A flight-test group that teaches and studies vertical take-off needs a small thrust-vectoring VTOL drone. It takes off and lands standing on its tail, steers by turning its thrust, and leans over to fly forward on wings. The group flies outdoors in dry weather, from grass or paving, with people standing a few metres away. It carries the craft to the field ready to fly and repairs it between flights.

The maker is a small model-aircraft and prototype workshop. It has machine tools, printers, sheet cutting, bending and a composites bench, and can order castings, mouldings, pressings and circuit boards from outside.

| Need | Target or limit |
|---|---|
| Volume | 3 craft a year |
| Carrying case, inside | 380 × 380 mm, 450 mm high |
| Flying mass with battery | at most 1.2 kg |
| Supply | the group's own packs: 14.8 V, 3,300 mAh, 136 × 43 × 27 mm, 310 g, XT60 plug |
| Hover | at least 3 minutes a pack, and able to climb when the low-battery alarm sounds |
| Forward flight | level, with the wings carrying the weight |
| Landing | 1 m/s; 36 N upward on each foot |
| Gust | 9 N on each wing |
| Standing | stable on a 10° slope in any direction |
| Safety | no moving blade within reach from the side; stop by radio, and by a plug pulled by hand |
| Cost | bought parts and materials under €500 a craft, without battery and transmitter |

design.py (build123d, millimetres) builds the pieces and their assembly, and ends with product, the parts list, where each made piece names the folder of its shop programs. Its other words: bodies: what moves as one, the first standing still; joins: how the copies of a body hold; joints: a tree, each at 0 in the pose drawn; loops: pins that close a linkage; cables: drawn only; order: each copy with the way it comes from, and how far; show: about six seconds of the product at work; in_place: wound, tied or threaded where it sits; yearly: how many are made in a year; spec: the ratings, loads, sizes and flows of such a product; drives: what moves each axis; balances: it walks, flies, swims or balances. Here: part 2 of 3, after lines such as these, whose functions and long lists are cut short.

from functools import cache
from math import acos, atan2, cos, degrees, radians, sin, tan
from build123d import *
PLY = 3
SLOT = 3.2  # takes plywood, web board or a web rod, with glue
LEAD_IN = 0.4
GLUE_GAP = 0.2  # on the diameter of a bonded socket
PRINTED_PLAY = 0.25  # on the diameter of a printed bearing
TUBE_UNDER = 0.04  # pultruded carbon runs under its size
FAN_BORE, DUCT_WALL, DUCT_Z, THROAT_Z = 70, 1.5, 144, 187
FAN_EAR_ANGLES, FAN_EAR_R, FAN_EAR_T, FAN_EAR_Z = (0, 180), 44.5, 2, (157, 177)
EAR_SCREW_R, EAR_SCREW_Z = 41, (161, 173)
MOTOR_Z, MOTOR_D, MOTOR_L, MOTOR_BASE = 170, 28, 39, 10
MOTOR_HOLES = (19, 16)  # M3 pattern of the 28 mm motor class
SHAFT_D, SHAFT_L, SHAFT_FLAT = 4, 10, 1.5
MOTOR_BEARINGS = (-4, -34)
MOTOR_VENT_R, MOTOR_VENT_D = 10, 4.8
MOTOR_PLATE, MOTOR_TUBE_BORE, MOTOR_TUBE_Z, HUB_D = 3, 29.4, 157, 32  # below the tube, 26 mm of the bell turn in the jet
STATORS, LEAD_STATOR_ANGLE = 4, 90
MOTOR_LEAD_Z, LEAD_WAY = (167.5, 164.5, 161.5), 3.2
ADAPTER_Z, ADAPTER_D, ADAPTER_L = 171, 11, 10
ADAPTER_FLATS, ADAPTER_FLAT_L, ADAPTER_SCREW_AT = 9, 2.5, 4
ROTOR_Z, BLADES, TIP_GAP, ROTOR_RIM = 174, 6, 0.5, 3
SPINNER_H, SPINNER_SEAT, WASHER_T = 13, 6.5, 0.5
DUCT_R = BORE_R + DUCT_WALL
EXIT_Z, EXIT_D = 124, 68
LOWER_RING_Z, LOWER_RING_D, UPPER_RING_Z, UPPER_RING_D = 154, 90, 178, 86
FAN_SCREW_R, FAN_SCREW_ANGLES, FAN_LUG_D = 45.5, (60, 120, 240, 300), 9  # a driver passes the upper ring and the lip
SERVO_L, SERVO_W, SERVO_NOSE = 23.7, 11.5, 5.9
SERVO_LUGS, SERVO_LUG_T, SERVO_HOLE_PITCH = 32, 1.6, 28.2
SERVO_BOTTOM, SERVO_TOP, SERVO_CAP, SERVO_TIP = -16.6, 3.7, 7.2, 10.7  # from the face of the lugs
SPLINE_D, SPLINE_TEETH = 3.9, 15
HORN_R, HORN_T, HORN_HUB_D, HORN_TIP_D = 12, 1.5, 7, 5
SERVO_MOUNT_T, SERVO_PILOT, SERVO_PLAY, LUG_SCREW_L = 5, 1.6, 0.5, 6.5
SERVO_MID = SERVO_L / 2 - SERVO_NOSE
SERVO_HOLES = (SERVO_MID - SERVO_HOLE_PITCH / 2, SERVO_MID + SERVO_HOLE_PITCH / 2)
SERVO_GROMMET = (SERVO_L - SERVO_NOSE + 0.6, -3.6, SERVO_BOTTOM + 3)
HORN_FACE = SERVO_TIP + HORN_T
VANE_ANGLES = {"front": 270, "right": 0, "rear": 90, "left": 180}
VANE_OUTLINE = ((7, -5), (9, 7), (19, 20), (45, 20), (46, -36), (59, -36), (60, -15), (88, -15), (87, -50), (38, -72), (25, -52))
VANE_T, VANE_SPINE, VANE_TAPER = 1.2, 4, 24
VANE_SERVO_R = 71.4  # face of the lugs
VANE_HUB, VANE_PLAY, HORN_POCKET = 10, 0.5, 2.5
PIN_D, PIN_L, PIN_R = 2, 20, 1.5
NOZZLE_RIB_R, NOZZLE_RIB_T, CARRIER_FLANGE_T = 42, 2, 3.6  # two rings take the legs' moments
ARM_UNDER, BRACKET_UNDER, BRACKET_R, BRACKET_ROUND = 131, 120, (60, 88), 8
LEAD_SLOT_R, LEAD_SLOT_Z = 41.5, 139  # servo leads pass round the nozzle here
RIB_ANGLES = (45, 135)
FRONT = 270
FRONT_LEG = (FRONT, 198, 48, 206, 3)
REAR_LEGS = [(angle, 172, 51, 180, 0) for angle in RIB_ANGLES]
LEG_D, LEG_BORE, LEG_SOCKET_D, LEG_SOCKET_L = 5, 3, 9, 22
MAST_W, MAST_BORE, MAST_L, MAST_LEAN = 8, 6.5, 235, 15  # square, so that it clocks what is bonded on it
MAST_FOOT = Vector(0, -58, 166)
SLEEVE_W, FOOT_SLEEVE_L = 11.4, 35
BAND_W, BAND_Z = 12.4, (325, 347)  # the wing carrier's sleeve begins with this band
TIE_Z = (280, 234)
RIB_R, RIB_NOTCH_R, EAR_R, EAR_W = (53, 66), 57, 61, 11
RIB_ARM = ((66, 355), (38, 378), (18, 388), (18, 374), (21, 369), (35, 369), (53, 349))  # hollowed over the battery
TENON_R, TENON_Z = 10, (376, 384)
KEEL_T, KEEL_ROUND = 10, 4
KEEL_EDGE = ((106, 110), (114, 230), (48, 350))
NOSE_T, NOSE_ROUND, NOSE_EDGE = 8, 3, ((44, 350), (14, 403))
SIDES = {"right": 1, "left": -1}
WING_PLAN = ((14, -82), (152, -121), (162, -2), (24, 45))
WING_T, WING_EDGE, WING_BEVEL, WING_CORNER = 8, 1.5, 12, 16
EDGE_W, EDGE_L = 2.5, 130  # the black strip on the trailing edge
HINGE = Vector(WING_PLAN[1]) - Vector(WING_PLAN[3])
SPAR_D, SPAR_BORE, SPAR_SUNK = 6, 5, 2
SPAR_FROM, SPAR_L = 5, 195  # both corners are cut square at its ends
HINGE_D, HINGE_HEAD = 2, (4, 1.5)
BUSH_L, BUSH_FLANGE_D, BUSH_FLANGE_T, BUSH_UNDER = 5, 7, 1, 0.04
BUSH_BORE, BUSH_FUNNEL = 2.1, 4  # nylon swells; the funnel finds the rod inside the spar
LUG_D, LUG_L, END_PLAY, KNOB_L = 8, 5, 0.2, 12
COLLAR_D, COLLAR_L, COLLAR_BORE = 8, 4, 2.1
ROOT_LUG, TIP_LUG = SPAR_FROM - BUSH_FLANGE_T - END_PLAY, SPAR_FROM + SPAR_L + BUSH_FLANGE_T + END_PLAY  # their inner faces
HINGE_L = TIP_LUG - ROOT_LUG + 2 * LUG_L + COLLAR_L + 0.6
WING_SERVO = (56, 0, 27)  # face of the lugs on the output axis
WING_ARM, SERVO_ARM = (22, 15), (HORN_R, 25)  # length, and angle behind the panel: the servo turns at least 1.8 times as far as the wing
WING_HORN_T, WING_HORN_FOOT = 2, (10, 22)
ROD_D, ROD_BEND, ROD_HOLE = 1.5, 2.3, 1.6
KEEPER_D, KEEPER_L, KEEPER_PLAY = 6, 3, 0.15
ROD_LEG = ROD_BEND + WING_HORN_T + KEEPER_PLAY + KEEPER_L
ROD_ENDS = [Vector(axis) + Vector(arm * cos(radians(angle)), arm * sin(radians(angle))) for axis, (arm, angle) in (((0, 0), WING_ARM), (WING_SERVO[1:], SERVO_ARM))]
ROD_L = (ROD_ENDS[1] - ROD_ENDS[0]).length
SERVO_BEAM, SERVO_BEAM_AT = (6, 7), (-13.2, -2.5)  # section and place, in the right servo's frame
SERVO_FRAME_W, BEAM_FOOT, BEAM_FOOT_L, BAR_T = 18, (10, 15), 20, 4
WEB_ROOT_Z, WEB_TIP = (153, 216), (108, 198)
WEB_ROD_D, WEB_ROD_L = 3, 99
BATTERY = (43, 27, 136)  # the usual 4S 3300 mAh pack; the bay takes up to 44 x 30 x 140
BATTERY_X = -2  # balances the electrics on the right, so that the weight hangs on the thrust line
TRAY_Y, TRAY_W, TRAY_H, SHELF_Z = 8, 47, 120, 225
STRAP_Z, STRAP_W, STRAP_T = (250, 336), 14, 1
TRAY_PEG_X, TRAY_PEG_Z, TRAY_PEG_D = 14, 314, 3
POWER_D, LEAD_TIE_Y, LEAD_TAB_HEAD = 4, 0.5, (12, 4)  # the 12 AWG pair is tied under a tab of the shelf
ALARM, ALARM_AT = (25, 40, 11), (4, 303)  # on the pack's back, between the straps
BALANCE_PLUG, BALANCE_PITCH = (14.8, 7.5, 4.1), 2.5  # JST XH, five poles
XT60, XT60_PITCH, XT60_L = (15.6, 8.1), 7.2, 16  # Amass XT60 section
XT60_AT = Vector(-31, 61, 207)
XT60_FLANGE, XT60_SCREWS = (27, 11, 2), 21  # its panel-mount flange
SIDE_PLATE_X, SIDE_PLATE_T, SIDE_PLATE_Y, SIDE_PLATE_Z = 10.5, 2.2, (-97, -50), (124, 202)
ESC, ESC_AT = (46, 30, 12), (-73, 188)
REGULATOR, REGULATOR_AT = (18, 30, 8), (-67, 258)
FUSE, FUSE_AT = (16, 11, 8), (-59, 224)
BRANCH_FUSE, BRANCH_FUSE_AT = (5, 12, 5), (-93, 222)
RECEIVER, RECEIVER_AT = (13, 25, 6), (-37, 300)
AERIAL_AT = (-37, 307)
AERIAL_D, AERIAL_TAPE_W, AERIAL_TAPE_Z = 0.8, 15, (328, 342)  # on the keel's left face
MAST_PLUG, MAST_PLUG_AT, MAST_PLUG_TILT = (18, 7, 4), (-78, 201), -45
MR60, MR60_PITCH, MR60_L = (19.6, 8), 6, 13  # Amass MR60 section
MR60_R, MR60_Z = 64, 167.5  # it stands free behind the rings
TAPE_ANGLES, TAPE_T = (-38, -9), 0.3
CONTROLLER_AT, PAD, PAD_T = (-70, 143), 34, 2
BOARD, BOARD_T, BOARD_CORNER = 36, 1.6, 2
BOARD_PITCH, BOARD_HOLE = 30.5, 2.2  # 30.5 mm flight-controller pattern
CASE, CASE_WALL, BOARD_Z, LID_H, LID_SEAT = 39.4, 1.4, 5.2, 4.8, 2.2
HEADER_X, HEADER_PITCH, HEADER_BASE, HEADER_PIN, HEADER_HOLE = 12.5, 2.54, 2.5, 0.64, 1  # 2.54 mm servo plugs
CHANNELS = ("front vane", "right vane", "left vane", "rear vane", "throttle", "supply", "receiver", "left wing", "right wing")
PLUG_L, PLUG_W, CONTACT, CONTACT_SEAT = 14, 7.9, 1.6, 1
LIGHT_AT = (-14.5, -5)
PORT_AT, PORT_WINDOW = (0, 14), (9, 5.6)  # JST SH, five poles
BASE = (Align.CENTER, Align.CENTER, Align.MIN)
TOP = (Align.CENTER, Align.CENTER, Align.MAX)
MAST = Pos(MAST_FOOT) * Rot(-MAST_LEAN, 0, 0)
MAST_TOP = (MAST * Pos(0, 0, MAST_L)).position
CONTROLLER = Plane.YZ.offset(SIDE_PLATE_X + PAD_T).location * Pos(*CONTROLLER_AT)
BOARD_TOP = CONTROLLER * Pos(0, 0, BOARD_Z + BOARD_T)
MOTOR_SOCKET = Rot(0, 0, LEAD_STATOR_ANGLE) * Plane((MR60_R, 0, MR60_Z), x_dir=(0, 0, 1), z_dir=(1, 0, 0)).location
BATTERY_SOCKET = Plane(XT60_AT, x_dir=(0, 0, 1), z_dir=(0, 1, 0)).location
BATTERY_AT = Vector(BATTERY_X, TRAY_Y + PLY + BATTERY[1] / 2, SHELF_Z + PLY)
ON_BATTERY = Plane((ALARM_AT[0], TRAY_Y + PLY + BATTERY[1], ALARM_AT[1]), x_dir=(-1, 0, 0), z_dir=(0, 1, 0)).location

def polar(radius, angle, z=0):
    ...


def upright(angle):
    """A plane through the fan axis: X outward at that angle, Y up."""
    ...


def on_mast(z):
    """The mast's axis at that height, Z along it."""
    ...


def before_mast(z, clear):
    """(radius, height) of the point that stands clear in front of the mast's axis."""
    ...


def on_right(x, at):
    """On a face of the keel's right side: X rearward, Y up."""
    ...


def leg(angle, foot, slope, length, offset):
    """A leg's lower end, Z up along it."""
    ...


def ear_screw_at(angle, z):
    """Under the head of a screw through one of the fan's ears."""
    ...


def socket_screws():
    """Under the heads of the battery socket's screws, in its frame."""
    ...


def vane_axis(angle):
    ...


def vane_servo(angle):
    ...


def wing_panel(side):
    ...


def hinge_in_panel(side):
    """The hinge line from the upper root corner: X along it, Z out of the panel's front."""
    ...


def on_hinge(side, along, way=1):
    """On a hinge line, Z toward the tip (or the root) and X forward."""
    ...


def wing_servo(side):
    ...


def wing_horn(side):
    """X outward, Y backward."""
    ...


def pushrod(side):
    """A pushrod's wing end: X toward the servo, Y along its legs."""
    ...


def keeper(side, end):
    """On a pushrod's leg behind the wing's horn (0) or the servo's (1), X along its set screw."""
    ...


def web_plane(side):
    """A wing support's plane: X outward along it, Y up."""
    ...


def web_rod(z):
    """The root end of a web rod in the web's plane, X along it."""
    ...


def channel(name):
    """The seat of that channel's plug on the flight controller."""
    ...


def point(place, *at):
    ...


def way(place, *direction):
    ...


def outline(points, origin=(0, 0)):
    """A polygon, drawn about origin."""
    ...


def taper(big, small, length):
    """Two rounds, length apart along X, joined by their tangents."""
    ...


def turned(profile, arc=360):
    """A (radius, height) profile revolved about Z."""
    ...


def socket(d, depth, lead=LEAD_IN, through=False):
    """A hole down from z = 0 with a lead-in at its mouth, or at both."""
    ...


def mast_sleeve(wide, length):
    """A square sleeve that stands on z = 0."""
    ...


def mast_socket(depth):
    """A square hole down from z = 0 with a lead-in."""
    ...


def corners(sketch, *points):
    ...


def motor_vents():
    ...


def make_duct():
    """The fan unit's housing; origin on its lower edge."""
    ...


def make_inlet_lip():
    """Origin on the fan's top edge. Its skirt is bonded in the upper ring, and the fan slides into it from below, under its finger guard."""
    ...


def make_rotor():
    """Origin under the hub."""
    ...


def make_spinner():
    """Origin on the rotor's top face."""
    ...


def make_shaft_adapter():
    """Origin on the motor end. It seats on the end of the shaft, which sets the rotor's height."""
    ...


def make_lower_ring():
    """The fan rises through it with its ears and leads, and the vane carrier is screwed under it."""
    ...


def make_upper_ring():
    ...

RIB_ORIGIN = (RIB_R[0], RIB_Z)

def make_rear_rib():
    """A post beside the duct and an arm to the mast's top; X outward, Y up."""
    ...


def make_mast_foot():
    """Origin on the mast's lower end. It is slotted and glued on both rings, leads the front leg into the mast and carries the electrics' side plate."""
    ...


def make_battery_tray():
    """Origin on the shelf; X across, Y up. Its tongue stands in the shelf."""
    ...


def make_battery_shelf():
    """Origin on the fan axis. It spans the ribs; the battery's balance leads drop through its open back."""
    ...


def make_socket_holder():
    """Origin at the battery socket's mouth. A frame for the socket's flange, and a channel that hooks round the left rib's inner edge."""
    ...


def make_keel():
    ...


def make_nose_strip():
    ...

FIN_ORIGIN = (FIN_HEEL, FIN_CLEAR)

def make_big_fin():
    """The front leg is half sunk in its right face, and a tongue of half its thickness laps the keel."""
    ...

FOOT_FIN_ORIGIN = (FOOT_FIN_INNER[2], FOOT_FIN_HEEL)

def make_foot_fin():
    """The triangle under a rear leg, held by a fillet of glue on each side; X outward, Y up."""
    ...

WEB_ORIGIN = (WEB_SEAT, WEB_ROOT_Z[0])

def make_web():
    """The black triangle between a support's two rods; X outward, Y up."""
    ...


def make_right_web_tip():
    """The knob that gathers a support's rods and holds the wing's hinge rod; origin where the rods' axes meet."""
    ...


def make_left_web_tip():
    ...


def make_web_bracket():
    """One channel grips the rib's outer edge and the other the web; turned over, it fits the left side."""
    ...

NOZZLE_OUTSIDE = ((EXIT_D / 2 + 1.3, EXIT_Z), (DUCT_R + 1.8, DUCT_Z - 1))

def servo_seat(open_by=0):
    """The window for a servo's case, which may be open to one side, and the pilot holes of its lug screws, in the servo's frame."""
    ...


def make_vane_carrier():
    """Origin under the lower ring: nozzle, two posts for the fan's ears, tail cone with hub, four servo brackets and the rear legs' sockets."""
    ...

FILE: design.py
def make_vane():
    """Origin where the hinge meets the fan axis; X along the hinge, Z up."""
    lead, trail = max(z for _, z in VANE_OUTLINE), min(z for _, z in VANE_OUTLINE)
    seat, half, thin = VANE_SERVO_R - HORN_FACE, VANE_SPINE / 2, VANE_T / 2
    inner = VANE_HUB / 2 + VANE_PLAY
    with BuildPart() as vane:
        with BuildSketch(Plane.XZ) as plan:
            add(outline(VANE_OUTLINE))
            fillet(corners(plan, *VANE_OUTLINE[:3], VANE_OUTLINE[10]), 14)
            fillet(corners(plan, *VANE_OUTLINE[3:10]), 4)
        extrude(amount=VANE_SPINE, both=True)
        with BuildSketch(Plane.YZ):
            with BuildLine():
                for side in (1, -1):
                    ThreePointArc((side * thin, lead + 1), (side * half, 0), (side * thin, -VANE_TAPER))
                    Line((side * thin, -VANE_TAPER), (side * thin, trail - 1))
                for z in (lead + 1, trail - 1):
                    Line((-thin, z), (thin, z))
            make_face()
        extrude(amount=BRACKET_R[1] + 1, mode=Mode.INTERSECT)
        # Spine, and the crank that the servo's horn is bonded into
        with Locations(Plane.YZ):
            add(turned([(0, inner), (half + 0.3, inner), (half + 0.3, 40), (3, seat - 3.4), (0, seat - 3.4)]))
        crank = Plane((seat, 0, 0), x_dir=(0, 0, 1), z_dir=(1, 0, 0))
        hub, tip = (HORN_HUB_D + 2 * GLUE_GAP) / 2, (HORN_TIP_D + 2 * GLUE_GAP) / 2
        extrude(crank.offset(-3.4) * taper(hub + 1.4, tip + 1.4, HORN_R), 3.4 + HORN_POCKET)
        extrude(crank * taper(hub, tip, HORN_R), HORN_POCKET, mode=Mode.SUBTRACT)
        extrude(crank.offset(HORN_POCKET) * taper(hub + LEAD_IN, tip + LEAD_IN, HORN_R), -LEAD_IN, taper=45, mode=Mode.SUBTRACT)
        with Locations(Plane((inner, 0, 0), x_dir=(0, 0, 1), z_dir=(-1, 0, 0))):
            add(socket(PIN_D + GLUE_GAP, PIN_R + PIN_L - inner, 0.3), mode=Mode.SUBTRACT)
    return vane.part


# The wings

def wing_plan(clipped=False):
    """X along the span, Y up the chord."""
    with BuildSketch() as plan:
        add(outline(WING_PLAN))
        fillet(corners(plan, WING_PLAN[2]), WING_CORNER)
        if clipped:
            with Locations(Pos(*WING_PLAN[3]) * Rot(0, 0, degrees(atan2(HINGE.Y, HINGE.X))) * Pos(SPAR_FROM, 0)):
                Rectangle(SPAR_L, SPAR_L, align=(Align.MIN, Align.CENTER), mode=Mode.INTERSECT)
    return plan.sketch


@cache
def make_right_wing():
    """Origin where the panels' planes meet. The back is flat; the front, +Z, is bevelled at all edges but the root."""
    with BuildPart() as wing:
        extrude(wing_plan(), WING_T / 2, both=True)
        front = wing.faces().sort_by(Axis.Z)[-1]
        chamfer(front.edges().sort_by(Axis.X)[1:], WING_BEVEL, WING_T - WING_EDGE, reference=front)
        extrude(wing_plan(clipped=True), WING_T, both=True, mode=Mode.INTERSECT)
        # A shallow bed for the spar, from corner to corner of the back
        with Locations(hinge_in_panel(1) * Plane.YZ.location):
            Cylinder(SPAR_D / 2, HINGE.length, align=BASE, mode=Mode.SUBTRACT)
    return wing.part


def make_left_wing():
    with BuildPart() as wing:
        add(mirror(make_right_wing(), Plane.YZ, mode=Mode.PRIVATE))
    return wing.part


def edge_strip(side):
    """The root end of the strip on a wing's trailing edge: Z along it, X across the panel's thickness."""
    (x, y), run = WING_PLAN[0], Vector(WING_PLAN[1]) - Vector(WING_PLAN[0])
    return wing_panel(side) * Plane((side * x, y, (WING_EDGE - WING_T) / 2), x_dir=(0, 0, -side), z_dir=(side * run.X, run.Y, 0)).location * Pos(0, -EDGE_W / 2)


def make_wing_horn():
    """Origin on the hinge line; X outward, Y backward. A saddle that is bonded over the spar and on the panel's back, with the pushrod's arm."""
    back, (wide, reach), saddle = SPAR_SUNK - SPAR_D / 2, WING_HORN_FOOT, SPAR_D / 2 + 1.5
    eye = ROD_ENDS[0]
    with BuildPart() as horn:
        with BuildSketch():
            Circle(saddle)
            with Locations((-8, back)):
                Rectangle(reach + 8, 1.2, align=(Align.MIN, Align.MIN))
        extrude(amount=wide / 2, both=True)
        with BuildSketch():
            add(Rot(0, 0, WING_ARM[1]) * taper(saddle - 0.5, 3, WING_ARM[0]))
            add(outline([(0, back), (reach - 1, back), (eye.X, eye.Y), (0, 0)]))
        extrude(amount=WING_HORN_T / 2, both=True)
        with BuildSketch():
            with Locations((0, -SPAR_D / 2)):
                SlotCenterToCenter(SPAR_D, SPAR_D + GLUE_GAP, rotation=90)
            with Locations((0, back)):
                Rectangle(4 * reach, reach, align=(Align.CENTER, Align.MAX))
            with Locations(eye):
                Circle((ROD_D + PRINTED_PLAY) / 2)
        extrude(amount=wide, both=True, mode=Mode.SUBTRACT)
    return horn.part


def make_wing_carrier():
    """Origin on the mast's upper end, which it stops on: a sleeve with the ribs' ears, both wings' root lugs and servo frames, and a bar for the battery tray."""
    here, (low, high), shoulder = Pos(-MAST_TOP), TENON_Z, RIB_ARM[2][0]
    servo, lug = Plane(here * wing_servo(1)), Plane(here * on_hinge(1, ROOT_LUG, -1))
    beam = point(wing_servo(1), *SERVO_BEAM_AT, SERVO_MOUNT_T / 2)
    toward = lug.to_local_coords(point(here * wing_servo(1), *SERVO_BEAM_AT, 0))
    foot, mouth = (SERVO_BEAM_AT[0] + 1, 0), here * on_mast(BAND_Z[0])
    sleeve, band = [(z - BAND_Z[0]) / cos(radians(MAST_LEAN)) for z in (MAST_TOP.Z, BAND_Z[1])]
    with BuildPart() as half:
        with BuildSketch(servo):
            with Locations((SERVO_MID, 0)):
                RectangleRounded(SERVO_HOLE_PITCH + 6, SERVO_FRAME_W, 3)
            with Locations(foot):
                RectangleRounded(*BEAM_FOOT, 1)
        extrude(amount=SERVO_MOUNT_T)
        # A beam runs beside the hinge line from the servo's frame to the mast, and the root lug stands on its end
        with BuildSketch(servo), Locations(SERVO_BEAM_AT):
            RectangleRounded(*SERVO_BEAM, 1)
        extrude(amount=WING_SERVO[0] - ROOT_LUG + LUG_L - 1)
        with BuildSketch(servo.offset(SERVO_MOUNT_T)), Locations(foot):
            RectangleRounded(*BEAM_FOOT, 1)
        with BuildSketch(servo.offset(SERVO_MOUNT_T + BEAM_FOOT_L)), Locations(SERVO_BEAM_AT):
            RectangleRounded(SERVO_BEAM[0] - 2, SERVO_BEAM[1] - 1, 1)
        loft()
        with BuildSketch(lug):
            add(Rot(0, 0, degrees(atan2(toward.Y, toward.X))) * taper(LUG_D / 2, LUG_D / 2 + 1.5, Vector(toward.X, toward.Y).length))
        extrude(amount=LUG_L)
        # The bar across the battery tray, with its peg
        with BuildSketch(Plane(here * Pos(0, 0, TRAY_PEG_Z))):
            add(outline([(0, TRAY_Y - 8), (beam.X, beam.Y - 2.5), (beam.X, beam.Y + 2), (TRAY_W / 2 + 3, TRAY_Y), (0, TRAY_Y)]))
        extrude(amount=BAR_T / 2, both=True)
        with Locations(here * Pos(0, TRAY_Y, TRAY_PEG_Z)):
            Box(TRAY_PEG_X + 6, 1.6, 10, align=(Align.MIN, Align.MAX, Align.CENTER))
            Box(TRAY_W / 2 + 3, BATTERY[1], 30, align=(Align.MIN, Align.MIN, Align.CENTER), mode=Mode.SUBTRACT)
        with Locations(here * Pos(TRAY_PEG_X, TRAY_Y, TRAY_PEG_Z) * Rot(-90, 0, 0)):
            add(turned([(0, 0), (TRAY_PEG_D / 2, 0), (TRAY_PEG_D / 2, PLY - 0.6), (TRAY_PEG_D / 2 - LEAD_IN, PLY - 0.2), (0, PLY - 0.2)]))
        with Locations(servo):
            add(servo_seat(), mode=Mode.SUBTRACT)
        with Locations(lug.offset(LUG_L)):
            add(socket(HINGE_D + PRINTED_PLAY, LUG_L, through=True), mode=Mode.SUBTRACT)
        split(bisect_by=Plane.YZ)
    with BuildPart() as carrier:
        add(half.part)
        mirror(about=Plane.YZ)
        with Locations(mouth):
            add(mast_sleeve(SLEEVE_W, sleeve + 2))
            add(mast_sleeve(BAND_W, band))
        # A web from the band to the bar
        behind = [(-radius, z) for radius, z in (before_mast(z, -SLEEVE_W / 2) for z in BAND_Z)]
        extrude(here * Plane.YZ.location * outline([*behind, (TRAY_Y - 1, TRAY_PEG_Z + 4), (TRAY_Y - 1, TRAY_PEG_Z), (TRAY_Y - 7, TRAY_PEG_Z)]), 1, both=True)
        for angle in RIB_ANGLES:
            extrude(here * upright(angle) * outline([(2, low - 1.6), (shoulder, low - 1.6), (shoulder, high + 1.6), (2, high + 9)]), SLOT / 2 + 1.6, both=True)
        for angle in RIB_ANGLES:
            with Locations(here * Rot(0, 0, angle) * Pos(shoulder, 0, (low + high) / 2)):
                Box(2 * (shoulder - TENON_R) + 0.6, SLOT, high - low + 0.2, mode=Mode.SUBTRACT)
        with Locations(mouth * Rot(180, 0, 0)):
            add(mast_socket(sleeve), mode=Mode.SUBTRACT)
    return carrier.part


def make_bush():
    """Origin under the flange, which faces +Z. It is bonded in an end of a spar."""
    bore, seat, flange, funnel = BUSH_BORE / 2, (SPAR_BORE - BUSH_UNDER) / 2, BUSH_FLANGE_D / 2, BUSH_FUNNEL / 2
    with BuildPart() as bush:
        add(turned([(bore, funnel - bore - BUSH_L), (funnel, -BUSH_L), (seat - 0.2, -BUSH_L), (seat, 0.2 - BUSH_L), (seat, 0), (flange, 0), (flange, BUSH_FLANGE_T),
                    (bore + 0.3, BUSH_FLANGE_T), (bore, BUSH_FLANGE_T - 0.3)]))
    return bush.part


def make_hinge_rod():
    """Origin under its head. It stands still; drawn up by its collar, it ties the support's tip to the mast."""
    shank, (head, high) = HINGE_D / 2, HINGE_HEAD
    with BuildPart() as rod:
        add(turned([(0, -high), (head / 2, -high), (head / 2, 0), (shank, 0), (shank, HINGE_L - 0.3), (shank - 0.3, HINGE_L), (0, HINGE_L)]))
    return rod.part


def set_collar(d, length, bore):
    with BuildPart() as collar:
        Cylinder(d / 2, length, align=BASE)
        chamfer(collar.edges().filter_by(GeomType.CIRCLE), 0.3)
        with Locations((0, 0, length)):
            add(socket(bore, length, 0.3, through=True), mode=Mode.SUBTRACT)
        with Locations(Plane.YZ.location * Pos(0, length / 2)):
            Cylinder(2 / 2, d, align=BASE, mode=Mode.SUBTRACT)  # M2 set screw
    return collar.part


def make_collar():
    """Keeps a hinge rod in its lugs."""
    return set_collar(COLLAR_D, COLLAR_L, COLLAR_BORE)


def make_pushrod():
    """A U of wire through both horns, with a keeper on each leg."""
    with BuildPart() as rod:
        with BuildLine() as path:
            FilletPolyline((0, ROD_LEG), (0, 0), (ROD_L, 0), (ROD_L, ROD_LEG), radius=ROD_BEND)
        with BuildSketch(Plane.XZ.offset(-ROD_LEG)):
            Circle(ROD_D / 2)
        sweep(path=path.wire())
    return rod.part


# The flight controller

def board_holes():
    return GridLocations(BOARD_PITCH, BOARD_PITCH, 2, 2)


def header_pins():
    return GridLocations(HEADER_PITCH, HEADER_PITCH, 3, len(CHANNELS))


def make_controller_board():
    with BuildPart() as board:
        with BuildSketch():
            RectangleRounded(BOARD, BOARD, BOARD_CORNER)
            with board_holes():
                Circle(BOARD_HOLE / 2, mode=Mode.SUBTRACT)
            with Locations((HEADER_X, 0)), header_pins():
                Circle(HEADER_HOLE / 2, mode=Mode.SUBTRACT)
        extrude(amount=BOARD_T)
    return board.part


def make_controller_base():
    with BuildPart() as base:
        with BuildSketch():
            RectangleRounded(CASE, CASE, BOARD_CORNER + CASE_WALL)
        extrude(amount=BOARD_Z + BOARD_T)
        with BuildSketch(Plane.XY.offset(1.2)):
            RectangleRounded(CASE - 2 * CASE_WALL, CASE - 2 * CASE_WALL, BOARD_CORNER)
        extrude(amount=BOARD_Z + BOARD_T, mode=Mode.SUBTRACT)
        chamfer(base.faces().sort_by(Axis.Z)[-1].inner_wires()[0].edges(), 0.3)
        with Locations((0, 0, BOARD_Z)), board_holes():
            Cylinder(2.5, BOARD_Z, align=TOP)
            add(socket(SERVO_PILOT, BOARD_Z, 0.3), mode=Mode.SUBTRACT)
    return base.part


def make_controller_lid():
    """Origin on the board's top face. The window's notches key the plugs."""
    with BuildPart() as lid:
        with BuildSketch():
            RectangleRounded(CASE, CASE, BOARD_CORNER + CASE_WALL)
        extrude(amount=LID_H)
        chamfer(lid.edges().group_by(Axis.Z)[-1], 0.6)
        with BuildSketch():
            RectangleRounded(CASE - 2 * CASE_WALL, CASE - 2 * CASE_WALL, BOARD_CORNER)
            with board_holes():
                Circle(3.3, mode=Mode.SUBTRACT)
        extrude(amount=LID_H - 1.2, mode=Mode.SUBTRACT)
        with Locations((0, 0, LID_H)), board_holes():
            CounterBoreHole(2.3 / 2, 4.3 / 2, LID_H - LID_SEAT)
        with BuildSketch():
            with Locations((HEADER_X, 0)):
                Rectangle(PLUG_W + 0.5, len(CHANNELS) * HEADER_PITCH + 0.5)
            with Locations((HEADER_X - PLUG_W / 2, 0)), GridLocations(0, HEADER_PITCH, 1, len(CHANNELS)):
                Rectangle(2.2, 1.3)
            with Locations(LIGHT_AT):
                Circle(1.5)  # over the status light
            with Locations(PORT_AT):
                RectangleRounded(*PORT_WINDOW, 0.6)  # over the serial port
        extrude(amount=LID_H, mode=Mode.SUBTRACT)
    return lid.part


def make_controller_pad():
    with BuildPart() as pad:
        with BuildSketch():
            RectangleRounded(PAD, PAD, 3)
        extrude(amount=PAD_T)
    return pad.part


# Bought pieces

def make_motor_stator():
    """Base, bearing tube and nine-tooth stack; origin on the screw face."""
    low = MOTOR_BEARINGS[1]
    with BuildPart() as stator:
        add(turned([(3.5, 0), (MOTOR_D / 2 - 0.5, 0), (MOTOR_D / 2, -0.5), (MOTOR_D / 2, -MOTOR_BASE), (MOTOR_D / 2 - 1.2, -MOTOR_BASE), (MOTOR_D / 2 - 1.2, -5),
                    (5.5, -5), (5.5, -13), (6.4, -13), (6.4, low + 1), (5.5, low + 1), (5.5, low), (3.5, low)]))
        with BuildSketch(Plane.XY.offset(-13)):
            Circle(11.3)
            Circle(10.4, mode=Mode.SUBTRACT)
            with PolarLocations(11, 9, start_angle=20):
                Rectangle(3, 1.6, mode=Mode.SUBTRACT)
            with PolarLocations(8.4, 9):
                Rectangle(4.6, 2)
        extrude(amount=low + 14)
        with Locations(*[(0, 0, z) for z in MOTOR_BEARINGS]):
            Cylinder(9 / 2, 4, align=BASE, mode=Mode.SUBTRACT)
        with Locations(*MOTOR_THREADS):
            Cylinder(3 / 2, 5, align=TOP, mode=Mode.SUBTRACT)
        with motor_vents():
            Cylinder(MOTOR_VENT_D / 2, 5, align=TOP, mode=Mode.SUBTRACT)
    return stator.part


MOTOR_THREADS = [(way * MOTOR_HOLES[0] / 2, 0) for way in (1, -1)] + [(0, way * MOTOR_HOLES[1] / 2) for way in (1, -1)]


def make_motor_coil():
    with BuildPart() as coil:
        with BuildSketch(Plane.YZ.offset(6.6).location * Pos(0, -23)):
            RectangleRounded(4.4, 23, 1.5)
            Rectangle(2, 20, mode=Mode.SUBTRACT)
        extrude(amount=3.5)
    return coil.part


def make_motor_bell():
    """Bell with six magnets, and the shaft with its flat."""
    shaft = SHAFT_D / 2 - 0.005
    with BuildPart() as bell:
        add(turned([(0, SHAFT_L), (shaft - 0.3, SHAFT_L), (shaft, SHAFT_L - 0.3), (shaft, MOTOR_BEARINGS[1] - 0.05), (2.8, MOTOR_BEARINGS[1] - 0.05), (2.8, 3 - MOTOR_L),
                    (MOTOR_D / 2 - 1, 3 - MOTOR_L), (MOTOR_D / 2 - 1, -MOTOR_BASE - 0.6), (MOTOR_D / 2, -MOTOR_BASE - 0.6), (MOTOR_D / 2, 1.5 - MOTOR_L),
                    (MOTOR_D / 2 - 1.5, -MOTOR_L), (0, -MOTOR_L)]))
        with PolarLocations(0, 6):
            add(turned([(11.7, -13), (MOTOR_D / 2 - 0.9, -13), (MOTOR_D / 2 - 0.9, -33), (11.7, -33)], 50))
        with Locations((0, 0, -MOTOR_L)), PolarLocations(8, 6):
            Cylinder(2.5, 3, align=BASE, mode=Mode.SUBTRACT)
        with Locations((SHAFT_FLAT + 1, 0, 2)):
            Box(2, SHAFT_D, SHAFT_L, align=BASE, mode=Mode.SUBTRACT)
    return bell.part


def make_motor_bearing():
    """Shielded 684, 4 x 9 x 4."""
    with BuildPart() as bearing:
        add(turned([(2, 0), (2.8, 0), (2.8, 0.3), (3.7, 0.3), (3.7, 0), (4.5, 0), (4.5, 4), (3.7, 4), (3.7, 3.7), (2.8, 3.7), (2.8, 4), (2, 4)]))
    return bearing.part


def spline_teeth():
    return outline([tuple(polar(SPLINE_D / 2 - 0.25 * (k % 2), 180 * k / SPLINE_TEETH))[:2] for k in range(2 * SPLINE_TEETH)])


def make_servo_case():
    """Origin on the output axis at the face of the lugs; Z along the output, X along the case."""
    with BuildPart() as case:
        with BuildSketch(Plane.XY.offset(SERVO_BOTTOM)):
            with Locations((SERVO_MID, 0)):
                RectangleRounded(SERVO_L, SERVO_W, 0.8)
        extrude(amount=SERVO_TOP - SERVO_BOTTOM)
        chamfer(case.edges().group_by(Axis.Z)[0], 0.5)
        with BuildSketch():
            with Locations((SERVO_MID, 0)):
                RectangleRounded(SERVO_LUGS, SERVO_W, 0.8)
            with Locations(*[(x, 0) for x in SERVO_HOLES]):
                Circle(2.1 / 2, mode=Mode.SUBTRACT)
        extrude(amount=-SERVO_LUG_T)
        with BuildSketch(Plane.XY.offset(SERVO_TOP)):
            Circle(SERVO_W / 2 - 0.1)
            with Locations((6, 0)):
                Circle(3)
        extrude(amount=SERVO_CAP - SERVO_TOP)
        with Locations(Vector(SERVO_GROMMET) - Vector(0.5, 0, 0)):
            Box(1, 2.4, 4)
        with Locations((0, 0, SERVO_CAP)):
            add(turned([(0, 0), (2, 0), (2, -2), (4.6, -2), (4.6, -4.6), (2, -4.6), (2, -9), (0, -9)]), mode=Mode.SUBTRACT)
    return case.part


def make_servo_output():
    """Output gear, shaft and spline."""
    with BuildPart() as output:
        with Locations((0, 0, SERVO_CAP)):
            add(turned([(0, 0), (1.97, 0), (1.97, -2.05), (4.4, -2.05), (4.4, -4.55), (1.97, -4.55), (1.97, -8.8), (0, -8.8)]))
        extrude(Pos(0, 0, SERVO_CAP) * spline_teeth(), SERVO_TIP - SERVO_CAP)
        with Locations((0, 0, SERVO_TIP)):
            Cylinder(2 / 2, 5, align=TOP, mode=Mode.SUBTRACT)
    return output.part


def make_servo_horn():
    with BuildPart() as horn:
        extrude(Pos(0, 0, SERVO_TIP) * taper(HORN_HUB_D / 2, HORN_TIP_D / 2, HORN_R), HORN_T)
        with Locations((0, 0, SERVO_TIP)):
            Cylinder(HORN_HUB_D / 2, 3, align=TOP)
        extrude(Pos(0, 0, SERVO_TIP) * spline_teeth(), -3, mode=Mode.SUBTRACT)
        with BuildSketch(Plane.XY.offset(SERVO_TIP)):
            Circle(2.2 / 2)
            with Locations(*[(HORN_R - 2.5 * k, 0) for k in range(3)]):
                Circle(ROD_HOLE / 2)
        extrude(amount=HORN_T, mode=Mode.SUBTRACT)
    return horn.part


def make_tube(d, bore, length):
    with BuildPart() as tube:
        Cylinder(d / 2, length, align=BASE)
        chamfer(tube.edges().filter_by(GeomType.CIRCLE), 0.2)
        if bore:
            Cylinder(bore / 2, length, align=BASE, mode=Mode.SUBTRACT)
    return tube.part


def make_mast():
    with BuildPart() as mast:
        Box(MAST_W, MAST_W, MAST_L, align=BASE)
        chamfer(mast.edges().filter_by(Plane.XY), 0.2)
        Cylinder(MAST_BORE / 2, MAST_L, align=BASE, mode=Mode.SUBTRACT)
    return mast.part


def make_edge_strip():
    with BuildPart() as strip:
        Box(WING_EDGE, EDGE_W, EDGE_L, align=BASE)
    return strip.part


def make_keeper():
    return set_collar(KEEPER_D, KEEPER_L, ROD_HOLE)


def make_pack(size, corner, edge):
    """A sleeved unit that stands on z = 0."""
    with BuildPart() as pack:
        with BuildSketch():
            RectangleRounded(size[0], size[1], corner)
        extrude(amount=size[2])
        fillet(pack.edges().group_by(Axis.Z)[-1], edge)
    return pack.part


def make_speed_controller():
    """Its heat sink shows as ribs through a window in the sleeve."""
    with BuildPart() as esc:
        add(make_pack(ESC, 3, 2))
        with Locations((0, 0, ESC[2])), GridLocations(3, 0, 9, 1):
            Box(1.4, ESC[1] - 10, 1.5, align=TOP, mode=Mode.SUBTRACT)
    return esc.part


def make_battery():
    """Four pouch cells in one sleeve."""
    with BuildPart() as battery:
        add(make_pack(BATTERY, 2, 1.5))
        with GridLocations(BATTERY[0], BATTERY[1] / 4, 2, 3):
            Cylinder(0.6, BATTERY[2], align=BASE, mode=Mode.SUBTRACT)
    return battery.part


def make_cell_alarm():
    """Two buzzers on a sleeved board; the balance plug goes into its lower end."""
    with BuildPart() as alarm:
        add(make_pack((*ALARM[:2], 6.5), 1.5, 0.8))
        with Locations((0, ALARM[1] / 2 - 7)), GridLocations(12.4, 0, 2, 1):
            Cylinder(5.8, ALARM[2], align=BASE)
        with Locations((0, -ALARM[1] / 2, 1.2)):
            Box(BALANCE_PLUG[0] - 0.04, BALANCE_PLUG[1] + 3, BALANCE_PLUG[2], align=BASE, mode=Mode.SUBTRACT)  # its sprung contacts grip
            with Locations((0, 0, BALANCE_PLUG[2])), GridLocations(4 * BALANCE_PITCH, 0, 2, 1):
                Box(1.2, BALANCE_PLUG[1] + 3, 1.4, mode=Mode.SUBTRACT)
    return alarm.part


def make_balance_plug():
    with BuildPart() as plug:
        Box(*BALANCE_PLUG, align=BASE)
        with Locations((0, 1 - BALANCE_PLUG[1] / 2, BALANCE_PLUG[2])):
            Box(BALANCE_PLUG[0] - 2, 2, 1.2)  # grip
        with Locations((0, 0, BALANCE_PLUG[2])), GridLocations(4 * BALANCE_PITCH, 0, 2, 1):
            Box(0.8, BALANCE_PLUG[1], 1)  # ribs, so that it fits one way only
    return plug.part


def make_strap():
    deep = BATTERY[1] + PLY
    with BuildPart() as strap:
        with BuildSketch():
            RectangleRounded(BATTERY[0] + 2 * STRAP_T, deep + 2 * STRAP_T, STRAP_T + 0.5)
            with Locations((0, deep / 2 + 1.5 * STRAP_T)):
                Rectangle(30, STRAP_T + 0.2)
            Rectangle(BATTERY[0], deep, mode=Mode.SUBTRACT)
        extrude(amount=STRAP_W / 2, both=True)
    return strap.part


def keyed(size, less=0):
    """A power connector's section: two corners are cut, so that it fits one way only."""
    x, y, cut = size[0] / 2 - less, size[1] / 2 - less, 2.4 - less / 2
    return outline([(-x, -y), (x - cut, -y), (x, cut - y), (x, y - cut), (x - cut, y), (-x, y)])


def make_power_socket(size, poles, pitch, length):
    """Origin at the mouth."""
    with BuildPart() as shell:
        extrude(keyed(size), -length)
        extrude(keyed(size, 0.9), -7, mode=Mode.SUBTRACT)
        with Locations((0, 0, -7)), GridLocations(pitch, 0, poles, 1):
            Cylinder(3.5 / 2, 6, align=BASE)
    return shell.part


def make_battery_socket():
    with BuildPart() as shell:
        add(make_power_socket(XT60, 2, XT60_PITCH, XT60_L))
        with BuildSketch():
            RectangleRounded(*XT60_FLANGE[:2], 3)
            add(keyed(XT60, 0.9), mode=Mode.SUBTRACT)
            with socket_screws():
                Circle(2.3 / 2, mode=Mode.SUBTRACT)
        extrude(amount=-XT60_FLANGE[2])
    return shell.part


def make_power_plug(size, poles, pitch):
    with BuildPart() as plug:
        extrude(keyed(size), 8)
        extrude(keyed(size, 0.9), -6.8)
        with GridLocations(pitch, 0, poles, 1):
            Cylinder(3.5 / 2 - 0.02, 7, align=TOP, mode=Mode.SUBTRACT)  # the split pins spring in
        with Locations((0, 0, 4)), GridLocations(0, size[1], 1, 2):
            Box(size[0] - 7, 1, 4, mode=Mode.SUBTRACT)  # finger grips
    return plug.part


def make_mast_plug():
    with BuildPart() as plug:
        add(make_pack(MAST_PLUG, 0.8, 0.4))
        with Locations((0, 0, MAST_PLUG[2])):
            Box(0.5, MAST_PLUG[1], 1, mode=Mode.SUBTRACT)
            with Locations((3, 0)):
                Box(4, 2.4, 1.6)
    return plug.part


def make_servo_header():
    with BuildPart() as header:
        Box(3 * HEADER_PITCH, len(CHANNELS) * HEADER_PITCH, HEADER_BASE, align=BASE)
        with header_pins():
            Box(HEADER_PIN, HEADER_PIN, HEADER_BASE, align=BASE, mode=Mode.SUBTRACT)
    return header.part


def make_header_pin():
    """Origin on the board's top face."""
    with BuildPart() as pin:
        with Locations((0, 0, -3)):
            Box(HEADER_PIN, HEADER_PIN, 3 + HEADER_BASE + 6, align=BASE)
        chamfer(pin.edges().filter_by(Plane.XY), 0.15)
    return pin.part


def plug_poles():
    return GridLocations(HEADER_PITCH, 0, 3, 1)


def make_plug_contact():
    """A crimped box contact that springs on its pin; origin on the plug's mouth."""
    with BuildPart() as contact:
        with Locations((0, 0, CONTACT_SEAT)):
            Box(CONTACT, CONTACT, PLUG_L - CONTACT_SEAT, align=BASE)
            Box(HEADER_PIN - 0.04, HEADER_PIN - 0.04, 6, align=BASE, mode=Mode.SUBTRACT)
    return contact.part


def make_servo_plug():
    with BuildPart() as plug:
        Box(PLUG_W, HEADER_PITCH - 0.1, PLUG_L, align=BASE)
        with Locations((-PLUG_W / 2, 0)):
            Box(1.6, 0.8, PLUG_L - 3, align=BASE)  # key
        with plug_poles():
            Box(HEADER_HOLE, HEADER_HOLE, CONTACT_SEAT, align=BASE, mode=Mode.SUBTRACT)
            with Locations((0, 0, CONTACT_SEAT)):
                Box(CONTACT, CONTACT, PLUG_L, align=BASE, mode=Mode.SUBTRACT)
    return plug.part


def make_cable_tie(wide=MAST_W, deep=MAST_W, slack=3):
    """Round the mast or the shelf's tab, with room behind it for the leads."""
    with BuildPart() as tie:
        with BuildSketch():
            with Locations((0, slack / 2)):
                RectangleRounded(wide + 1.8, deep + slack + 1.8, 1.2)
                with Locations((0, (deep + slack) / 2 + 1.7)):
                    Rectangle(4, 3.4)
                Rectangle(wide, deep + slack, mode=Mode.SUBTRACT)
        extrude(amount=1.25, both=True)
    return tie.part


def make_tape():
    """Holds the servo leads to the nozzle."""
    z0, r1, z1, rib = EXIT_Z, *NOZZLE_OUTSIDE[1], ARM_UNDER - 1
    hump = LEAD_SLOT_R + 1.7
    inside = [(r, z - z0) for r, z in ((NOZZLE_RIB_R, rib), (NOZZLE_RIB_R, rib + NOZZLE_RIB_T), (hump, LEAD_SLOT_Z - 5), (hump, LEAD_SLOT_Z + 2.5), (r1, z1 + 2), (r1, LOWER_RING_Z - CARRIER_FLANGE_T - 0.4))]
    with BuildPart() as tape:
        add(turned(inside + [(r + TAPE_T, z) for r, z in reversed(inside)], TAPE_ANGLES[1] - TAPE_ANGLES[0]))
    return tape.part


def make_aerial_tape():
    """Origin on the keel's left face at its lower edge. It holds the aerials high up, so that their free ends can't reach the fan."""
    half = [(-AERIAL_D, AERIAL_D), (0, 2 * AERIAL_D), (0, AERIAL_TAPE_W / 2)]
    inside = [(x, -y) for x, y in reversed(half)] + half
    with BuildPart() as tape:
        extrude(outline(inside + [(x - TAPE_T, y) for x, y in reversed(inside)]), AERIAL_TAPE_Z[1] - AERIAL_TAPE_Z[0])
    return tape.part


def make_cap_screw(d, length, head, key):
    """Socket head, as in ISO 4762."""
    with BuildPart() as screw:
        add(turned([(0, -length), (0.38 * d, -length), (d / 2, 0.12 * d - length), (d / 2, 0), (head / 2, 0), (head / 2, 0.9 * d), (head / 2 - 0.25, d), (0, d)]))
        with BuildSketch(Plane.XY.offset(d)):
            RegularPolygon(key / 2, 6, major_radius=False)
        extrude(amount=-0.55 * d, mode=Mode.SUBTRACT)
    return screw.part


def make_pan_screw(d, length, head, high, tapping=True):
    """Cross-recessed pan head, with a point if it forms its own thread."""
    tip = [(0.2, -length), (d / 2, 0.8 * d - length)] if tapping else [(0.38 * d, -length), (d / 2, 0.12 * d - length)]
    with BuildPart() as screw:
        add(turned([(0, -length), *tip, (d / 2, 0), (head / 2, 0), (head / 2, 0.55 * high), (0.33 * head, high), (0, high)]))
        with Locations((0, 0, high)), PolarLocations(0, 2, angular_range=180):
            Box(0.55 * head, 0.25 * d, 0.55 * high, align=TOP, mode=Mode.SUBTRACT)
    return screw.part


def make_set_screw(d, length, key):
    """ISO 4026."""
    with BuildPart() as screw:
        add(turned([(0, -length), (0.38 * d, -length), (d / 2, 0.12 * d - length), (d / 2, 0), (0, 0)]))
        with BuildSketch():
            RegularPolygon(key / 2, 6, major_radius=False)
        extrude(amount=-1.2, mode=Mode.SUBTRACT)
    return screw.part


def make_washer():
    """ISO 7089 M3."""
    with BuildPart() as washer:
        add(turned([(1.6, 0), (3.5, 0), (3.5, WASHER_T), (1.6, WASHER_T)]))
    return washer.part


if __name__ == "__main__":
    motor = Pos(0, 0, MOTOR_Z)
    servos = [*map(vane_servo, VANE_ANGLES.values()), *map(wing_servo, SIDES.values())]
    bushes = [on_hinge(side, along, out) for side in SIDES.values() for along, out in ((SPAR_FROM, -1), (SPAR_FROM + SPAR_L, 1))]
    collars = [on_hinge(side, ROOT_LUG - LUG_L, -1) for side in SIDES.values()]
    keepers = [keeper(side, end) for side in SIDES.values() for end in (0, 1)]
    on_wire = lambda place, length, wire: place * Pos(0, 0, length / 2) * Plane.YZ.offset(wire / 2 + 3).location
    adapter_screws = [Plane((out * (seat + 3), 0, ADAPTER_Z + ADAPTER_SCREW_AT), z_dir=(out, 0, 0)).location for out, seat in ((1, SHAFT_FLAT), (-1, SHAFT_D / 2))]
    web_brackets = [Rot(0, 0, angle) * Pos(RIB_R[1], 0, sum(WEB_ROOT_Z) / 2) * Rot(over, 0, 0) for angle, over in zip(RIB_ANGLES, (0, 180))]
    carbon = LEG_D - TUBE_UNDER

    servo_case, servo_output, servo_horn, servo_plug = make_servo_case(), make_servo_output(), make_servo_horn(), make_servo_plug()
    vane, rib, foot_fin, bush, collar, rod = make_vane(), make_rear_rib(), make_foot_fin(), make_bush(), make_collar(), make_pushrod()
    web, web_bracket, coil, bearing = make_web(), make_web_bracket(), make_motor_coil(), make_motor_bearing()
    pin, spar, rear_leg = make_tube(PIN_D, 0, PIN_L), make_tube(SPAR_D - TUBE_UNDER, SPAR_BORE, SPAR_L), make_tube(carbon, LEG_BORE, REAR_LEGS[0][3])

    horn, hinge_rod, strip, rod_keeper = make_wing_horn(), make_hinge_rod(), make_edge_strip(), make_keeper()
    web_stay, strap, tie = make_tube(WEB_ROD_D, 0, WEB_ROD_L), make_strap(), make_cable_tie()
    motor_screw, adapter_screw, collar_screw = make_cap_screw(3, 7, 5.5, 2.5), make_set_screw(3, 3, 1.5), make_set_screw(2, 3, 0.9)
    fan_screw, lug_screw, lid_screw = make_pan_screw(2.5, 12, 4.8, 2.07), make_cap_screw(2, LUG_SCREW_L, 3.8, 1.5), make_pan_screw(2, 8, 3.8, 1.65)
    horn_screw, header_pin, contact = make_pan_screw(2, 5, 4, 1.6, tapping=False), make_header_pin(), make_plug_contact()
    ear_screw = make_pan_screw(2.5, 8, 4.8, 2.07)
    poles = [channel(name) * pole for name in CHANNELS for pole in plug_poles()]

    assembly = Compound(children=[
        Pos(0, 0, DUCT_Z) * make_duct(),  # Duct-1
        Pos(0, 0, THROAT_Z) * make_inlet_lip(),  # Inlet lip-1
        motor * make_motor_stator(),  # Motor stator-1
        *[motor * Rot(0, 0, 40 * k) * coil for k in range(9)],  # Motor coil
        *[motor * Pos(0, 0, z) * bearing for z in MOTOR_BEARINGS],  # Motor bearing
        motor * make_motor_bell(),  # Motor bell-1
        *[motor * Pos(x, y, MOTOR_PLATE) * motor_screw for x, y in MOTOR_THREADS],  # Motor screw
        Pos(0, 0, ADAPTER_Z) * make_shaft_adapter(),  # Shaft adapter-1
        *[place * adapter_screw for place in adapter_screws],  # Adapter screw
        Pos(0, 0, ROTOR_Z) * make_rotor(),  # Rotor-1
        Pos(0, 0, THROAT_Z) * make_spinner(),  # Spinner-1
        Pos(0, 0, THROAT_Z + SPINNER_SEAT) * make_washer(),  # Spinner washer-1
        Pos(0, 0, THROAT_Z + SPINNER_SEAT + WASHER_T) * make_cap_screw(3, 10, 5.5, 2.5),  # Spinner screw-1
        Pos(0, 0, LOWER_RING_Z) * make_lower_ring(),  # Lower ring-1
        Pos(0, 0, UPPER_RING_Z) * make_upper_ring(),  # Upper ring-1
        *[Pos(polar(FAN_SCREW_R, angle, LOWER_RING_Z + PLY)) * fan_screw for angle in FAN_SCREW_ANGLES],  # Fan screw
        Pos(0, 0, LOWER_RING_Z) * make_vane_carrier(),  # Vane carrier-1
        *[ear_screw_at(angle, z) * ear_screw for angle in FAN_EAR_ANGLES for z in EAR_SCREW_Z],  # Ear screw
        *[vane_axis(angle) * vane for angle in VANE_ANGLES.values()],  # Vane
        *[vane_axis(angle) * Plane.YZ.offset(PIN_R).location * pin for angle in VANE_ANGLES.values()],  # Vane pin
        *[place * servo_case for place in servos],  # Servo case
        *[place * servo_output for place in servos],  # Servo output
        *[place * servo_horn for place in servos],  # Servo horn
        *[place * Pos(0, 0, HORN_FACE) * horn_screw for place in servos[4:]],  # Horn screw
        *[place * Pos(x, 0, -SERVO_LUG_T) * Rot(180, 0, 0) * lug_screw for place in servos for x in SERVO_HOLES],  # Lug screw
        Pos(MAST_FOOT) * make_mast_foot(),  # Mast foot-1
        MAST * make_mast(),  # Mast-1
        *[upright(angle) * Pos(*RIB_ORIGIN) * rib for angle in RIB_ANGLES],  # Rear rib
        Pos(0, TRAY_Y + PLY, SHELF_Z + PLY) * Rot(90, 0, 0) * make_battery_tray(),  # Battery tray-1
        Pos(0, 0, SHELF_Z) * make_battery_shelf(),  # Battery shelf-1
        upright(FRONT) * Pos(*KEEL_EDGE[0]) * make_keel(),  # Keel-1
        upright(FRONT) * Pos(*NOSE_EDGE[0]) * make_nose_strip(),  # Nose strip-1
        upright(FRONT) * Pos(*FIN_ORIGIN) * make_big_fin(),  # Big fin-1
        leg(*FRONT_LEG) * make_tube(carbon, LEG_BORE, FRONT_LEG[3]),  # Front leg-1
        *[leg(*spec) * rear_leg for spec in REAR_LEGS],  # Rear leg
        *[upright(angle) * Pos(*FOOT_FIN_ORIGIN) * foot_fin for angle in RIB_ANGLES],  # Foot fin
        *[place * web_bracket for place in web_brackets],  # Web bracket
        *[web_plane(side) * Pos(*WEB_ORIGIN) * web for side in SIDES.values()],  # Web
        *[web_plane(side) * web_rod(z) * Rot(0, 90, 0) * web_stay for side in SIDES.values() for z in WEB_ROOT_Z],  # Web rod
        web_plane(1) * Pos(*WEB_TIP) * make_right_web_tip(),  # Right web tip-1
        web_plane(-1) * Pos(*WEB_TIP) * make_left_web_tip(),  # Left web tip-1
        Pos(MAST_TOP) * make_wing_carrier(),  # Wing carrier-1
        wing_panel(1) * make_right_wing(),  # Right wing-1
        wing_panel(-1) * make_left_wing(),  # Left wing-1
        *[edge_strip(side) * strip for side in SIDES.values()],  # Edge strip
        *[on_hinge(side, SPAR_FROM) * spar for side in SIDES.values()],  # Spar
        *[place * bush for place in bushes],  # Bush
        *[wing_horn(side) * horn for side in SIDES.values()],  # Wing horn
        *[on_hinge(side, TIP_LUG + LUG_L, -1) * hinge_rod for side in SIDES.values()],  # Hinge rod
        *[place * collar for place in collars],  # Collar
        *[on_wire(place, COLLAR_L, HINGE_D) * collar_screw for place in collars],  # Collar screw
        *[pushrod(side) * rod for side in SIDES.values()],  # Pushrod
        *[place * rod_keeper for place in keepers],  # Keeper
        *[on_wire(place, KEEPER_L, ROD_D) * collar_screw for place in keepers],  # Keeper screw
        Pos(BATTERY_AT) * make_battery(),  # Battery-1
        *[Pos(BATTERY_X, BATTERY_AT.Y - PLY / 2, z) * strap for z in STRAP_Z],  # Battery strap
        ON_BATTERY * make_cell_alarm(),  # Cell alarm-1
        ON_BATTERY * Pos(0, 1.5 - ALARM[1] / 2, 1.2) * make_balance_plug(),  # Balance plug-1
        on_right(KEEL_T / 2, FUSE_AT) * make_pack(FUSE, 2, 1.5),  # Fuse-1
        on_right(KEEL_T / 2, BRANCH_FUSE_AT) * make_pack(BRANCH_FUSE, 1.5, 1),  # Branch fuse-1
        Pos(XT60_AT) * make_socket_holder(),  # Socket holder-1
        BATTERY_SOCKET * make_battery_socket(),  # Battery socket-1
        *[BATTERY_SOCKET * place * lid_screw for place in socket_screws()],  # Socket screw
        BATTERY_SOCKET * make_power_plug(XT60, 2, XT60_PITCH),  # Battery plug-1
        MOTOR_SOCKET * make_power_socket(MR60, 3, MR60_PITCH, MR60_L),  # Motor socket-1
        MOTOR_SOCKET * make_power_plug(MR60, 3, MR60_PITCH),  # Motor plug-1
        on_right(SIDE_PLATE_X, ESC_AT) * make_speed_controller(),  # Speed controller-1
        on_right(KEEL_T / 2, REGULATOR_AT) * make_pack(REGULATOR, 2.5, 2),  # Regulator-1
        on_right(KEEL_T / 2, RECEIVER_AT) * make_pack(RECEIVER, 2.5, 2),  # Receiver-1
        on_right(SIDE_PLATE_X + ESC[2], MAST_PLUG_AT) * Rot(0, 0, MAST_PLUG_TILT) * make_mast_plug(),  # Mast plug-1
        on_right(SIDE_PLATE_X, CONTROLLER_AT) * make_controller_pad(),  # Controller pad-1
        CONTROLLER * make_controller_base(),  # Controller base-1
        CONTROLLER * Pos(0, 0, BOARD_Z) * make_controller_board(),  # Controller board-1
        BOARD_TOP * Pos(HEADER_X, 0) * make_servo_header(),  # Servo header-1
        *[place * Pos(0, 0, -HEADER_BASE) * header_pin for place in poles],  # Header pin
        BOARD_TOP * make_controller_lid(),  # Controller lid-1
        *[BOARD_TOP * place * Pos(0, 0, LID_SEAT) * lid_screw for place in board_holes()],  # Lid screw
        *[channel(name) * servo_plug for name in CHANNELS],  # Servo plug
        *[place * contact for place in poles],  # Plug contact
        *[on_mast(z) * tie for z in TIE_Z],  # Cable tie
        Plane((0, LEAD_TIE_Y, SHELF_Z + PLY / 2), x_dir=(1, 0, 0), z_dir=(0, 1, 0)).location * make_cable_tie(2 * POWER_D, PLY, POWER_D),  # Power lead tie-1
        Pos(0, 0, EXIT_Z) * Rot(0, 0, TAPE_ANGLES[0]) * make_tape(),  # Lead tape-1
        Pos(-KEEL_T / 2, AERIAL_AT[0], AERIAL_TAPE_Z[0]) * make_aerial_tape(),  # Aerial tape-1
    ])


# Cables

def lead(d, colour, *points):
    """A lead on the frame along straight runs, each corner rounded as widely as its two runs allow."""
    points = [Vector(p) for p in points]
    runs = [b - a for a, b in zip(points, points[1:])]
    room = [run.length if k in (0, len(runs) - 1) else run.length / 2 for k, run in enumerate(runs)]
    through = [(points[0], runs[0])]
    for k in range(1, len(runs)):
        reach = min(room[k - 1], room[k])
        through += [(points[k] - runs[k - 1].normalized() * reach, runs[k - 1]), (points[k] + runs[k].normalized() * reach, runs[k])]
    through.append((points[-1], runs[-1]))
    kept = [step for step, after in zip(through, through[1:]) if (step[0] - after[0]).length > 0.3] + through[-1:]
    kept[0] = through[0]
    return {"d": d, "finish": f"{colour} rubber", "through": [["frame", tuple(at), tuple(run.normalized())] for at, run in kept]}


def harness(colours, *points, poles=None):
    """Three thin cores bunched along one way. At a plug on the flight controller they fan out to its poles: signal, plus, minus."""
    points = [Vector(p) for p in points]
    runs = [(b - a).normalized() for a, b in zip(points, points[1:])]
    across = [Plane((0, 0, 0), z_dir=runs[-1]).x_dir if poles is None else way(poles, 0, 1, 0)]
    for after, before in zip(runs[:0:-1], runs[-2::-1]):
        across.insert(0, across[0].rotate(Axis((0, 0, 0), after.cross(before)), after.get_angle(before)))
    cores = []
    for k, colour in enumerate(colours):
        offsets = [side.rotate(Axis((0, 0, 0), run), 120 * (1 - k)) * 0.6 * CORE_D for side, run in zip(across, runs)]
        mitres = [shift - a * (shift.dot(a + b) / a.dot(a + b)) for shift, a, b in zip(offsets, runs, runs[1:])]
        path = [p + shift for p, shift in zip(points, [offsets[0], *mitres, offsets[-1]])]
        if poles is not None:
            path[-1] = point(poles, (k - 1) * HEADER_PITCH, 0, PLUG_L)
        cores.append(lead(CORE_D, colour, *path))
    return cores


def to_channel(name, colours, loop, side, *points):
    """A three-core lead that ends in its plug, after a loop that stands out by loop and comes from side."""
    corner = point(channel(name), 0, 0, PLUG_L + loop)
    return harness(colours, *points, corner + Vector(side), corner, point(channel(name), 0, 0, PLUG_L), poles=channel(name))


def vane_lead(name, z, last, steps, loop):
    """Up the bracket, in along its flange, round the nozzle through the slots, and out to the controller. In front it dodges the leg."""
    start, arm = point(vane_servo(VANE_ANGLES[name]), *SERVO_GROMMET), Rot(0, 0, VANE_ANGLES[name])
    radius, beside, first = VANE_SERVO_R - SERVO_GROMMET[2], SERVO_GROMMET[1], VANE_ANGLES[name] - 6
    around = [polar(LEAD_SLOT_R, first + (last - first) * k / steps, z) for k in range(1, steps + 1)]
    inward = [(radius, beside, z - 12), (VANE_SERVO_R + 2, -9, z), (LEAD_SLOT_R, -9, z)] if VANE_ANGLES[name] == FRONT else [(radius, beside, z), (LEAD_SLOT_R - 1.2, beside, z)]
    return to_channel(f"{name} vane", SERVO_CORES, loop, (0, 14, 0), start, *[point(arm, *at) for at in inward], *around)


def wing_lead(name, loop):
    """Round the servo's back, in along the battery tray, down the back of the mast through its ties, and over the speed controller."""
    side = SIDES[name]
    servo, (x, y, z) = wing_servo(side), SERVO_GROMMET
    behind = lambda height, clear: point(on_mast(height), side * 1.3, MAST_W / 2 + clear, 0)
    return to_channel(f"{name} wing", SERVO_CORES, loop, (0, 0, 14), point(servo, x, y, z), point(servo, x + 5, y, z), point(servo, x + 5, y, z - 9), point(servo, -12, y, z - 9),
                      (side * 24, TRAY_Y - 3, 300), (side * 1.3, TRAY_Y - 3, 300), behind(298, 1.3), behind(TIE_Z[1] - 4, 1.5), behind(208 + 1.5 * side, 4), (28, -48 + 1.5 * side, 204 + side), (31, -54 + 1.5 * side, 180))


def phase_leads(k, colour, dip):
    """From the speed controller round the duct and inside the right rib to the plug, and from the socket through the hollow stator to the motor."""
    pole, z = (1 - k) * MR60_PITCH, ESC_AT[1] - 5 - 4 * k
    start, level = Vector(SIDE_PLATE_X + ESC[2] / 2, ESC_AT[0] + ESC[0] / 2, z), MR60_Z + pole
    stator = lambda radius: polar(radius, LEAD_STATOR_ANGLE, MOTOR_LEAD_Z[k])
    return [lead(PHASE_D, colour, start, start + Vector(2, 8, -6), (36, -29, dip), (50, -8, level), (49, 15, level), (24, 40, level), (24, MR60_R + 20, level),
                 point(MOTOR_SOCKET, pole, 0, 20), point(MOTOR_SOCKET, pole, 0, 8)),
            lead(MOTOR_LEAD_D, colour, point(MOTOR_SOCKET, pole, 0, -MR60_L), point(MOTOR_SOCKET, pole, 0, -MR60_L - 4), stator(DUCT_R + 3), stator(MOTOR_D / 2))]


def battery_lead(sign, colour):
    """From the pack's lower back edge, in a loop to its plug."""
    bend = point(BATTERY_SOCKET, sign * XT60_PITCH / 2, 0, 28 - 3 * sign)
    start = Vector(-15 - 2.5 * sign, BATTERY_AT.Y + BATTERY[1] / 2, BATTERY_AT.Z + 8 - 2 * sign)
    return lead(POWER_D, colour, start, (start.X, bend.Y, start.Z), bend, point(BATTERY_SOCKET, sign * XT60_PITCH / 2, 0, 8))


def power_leads():
    """From the socket through their tie under the shelf and past the mast to the speed controller, plus by way of the fuse."""
    tied = lambda sign, *along: [(-sign * POWER_D / 2, LEAD_TIE_Y + y, SHELF_Z - POWER_D / 2) for y in along]
    pole = lambda sign, back: point(BATTERY_SOCKET, sign * XT60_PITCH / 2, 0, -XT60_L - back)
    fuse = lambda along: point(on_right(KEEL_T / 2, FUSE_AT), along, 0, FUSE[2] / 2)
    plus, minus = [point(on_right(SIDE_PLATE_X, ESC_AT), along, ESC[1] / 2, ESC[2] / 2) for along in (-12, -5)]
    return [lead(POWER_D, RED, pole(1, 0), pole(1, 17), *tied(1, 11, -11), fuse(FUSE[0] / 2 + 24), fuse(FUSE[0] / 2)),
            lead(POWER_D, RED, fuse(-FUSE[0] / 2), (fuse(0).X + 3, plus.Y, FUSE_AT[1]), plus),
            lead(POWER_D, BLACK, pole(-1, 0), pole(-1, 12), *tied(-1, 13, -13), (18, -30, 217), (18, minus.Y, 218), minus)]


def balance_lead(k):
    """From under the pack, up its back, to the balance plug."""
    end = point(ON_BATTERY, (k - 2) * BALANCE_PITCH, 1.5 - (ALARM[1] + BALANCE_PLUG[1]) / 2, 1.2 + BALANCE_PLUG[2] / 2)
    start = Vector(end.X, end.Y - 10, BATTERY_AT.Z)
    return lead(BALANCE_D, RED if k == 0 else BLACK, start, start - Vector(0, 0, 5), (end.X, end.Y, start.Z - 5), end)


def regulator_leads():
    """From the speed controller's terminals to the regulator, plus by way of its own fuse."""
    inlet = lambda along: point(on_right(KEEL_T / 2, REGULATOR_AT), along, -REGULATOR[1] / 2, REGULATOR[2] / 2)
    fuse = lambda up: point(on_right(KEEL_T / 2, BRANCH_FUSE_AT), 0, up * BRANCH_FUSE[1] / 2, BRANCH_FUSE[2] / 2)
    plus, minus = [point(on_right(SIDE_PLATE_X, ESC_AT), along, ESC[1] / 2, 4) for along in (-20, -17)]
    rise = lambda at, by: at + Vector(0, 0, by)
    return [lead(FEED_D, RED, plus, rise(plus, 4), rise(fuse(-1), -4), fuse(-1)),
            lead(FEED_D, RED, fuse(1), rise(fuse(1), 6), rise(inlet(-6), -6), inlet(-6)),
            lead(FEED_D, BLACK, minus, rise(minus, 27), rise(inlet(-3), -9), inlet(-3))]
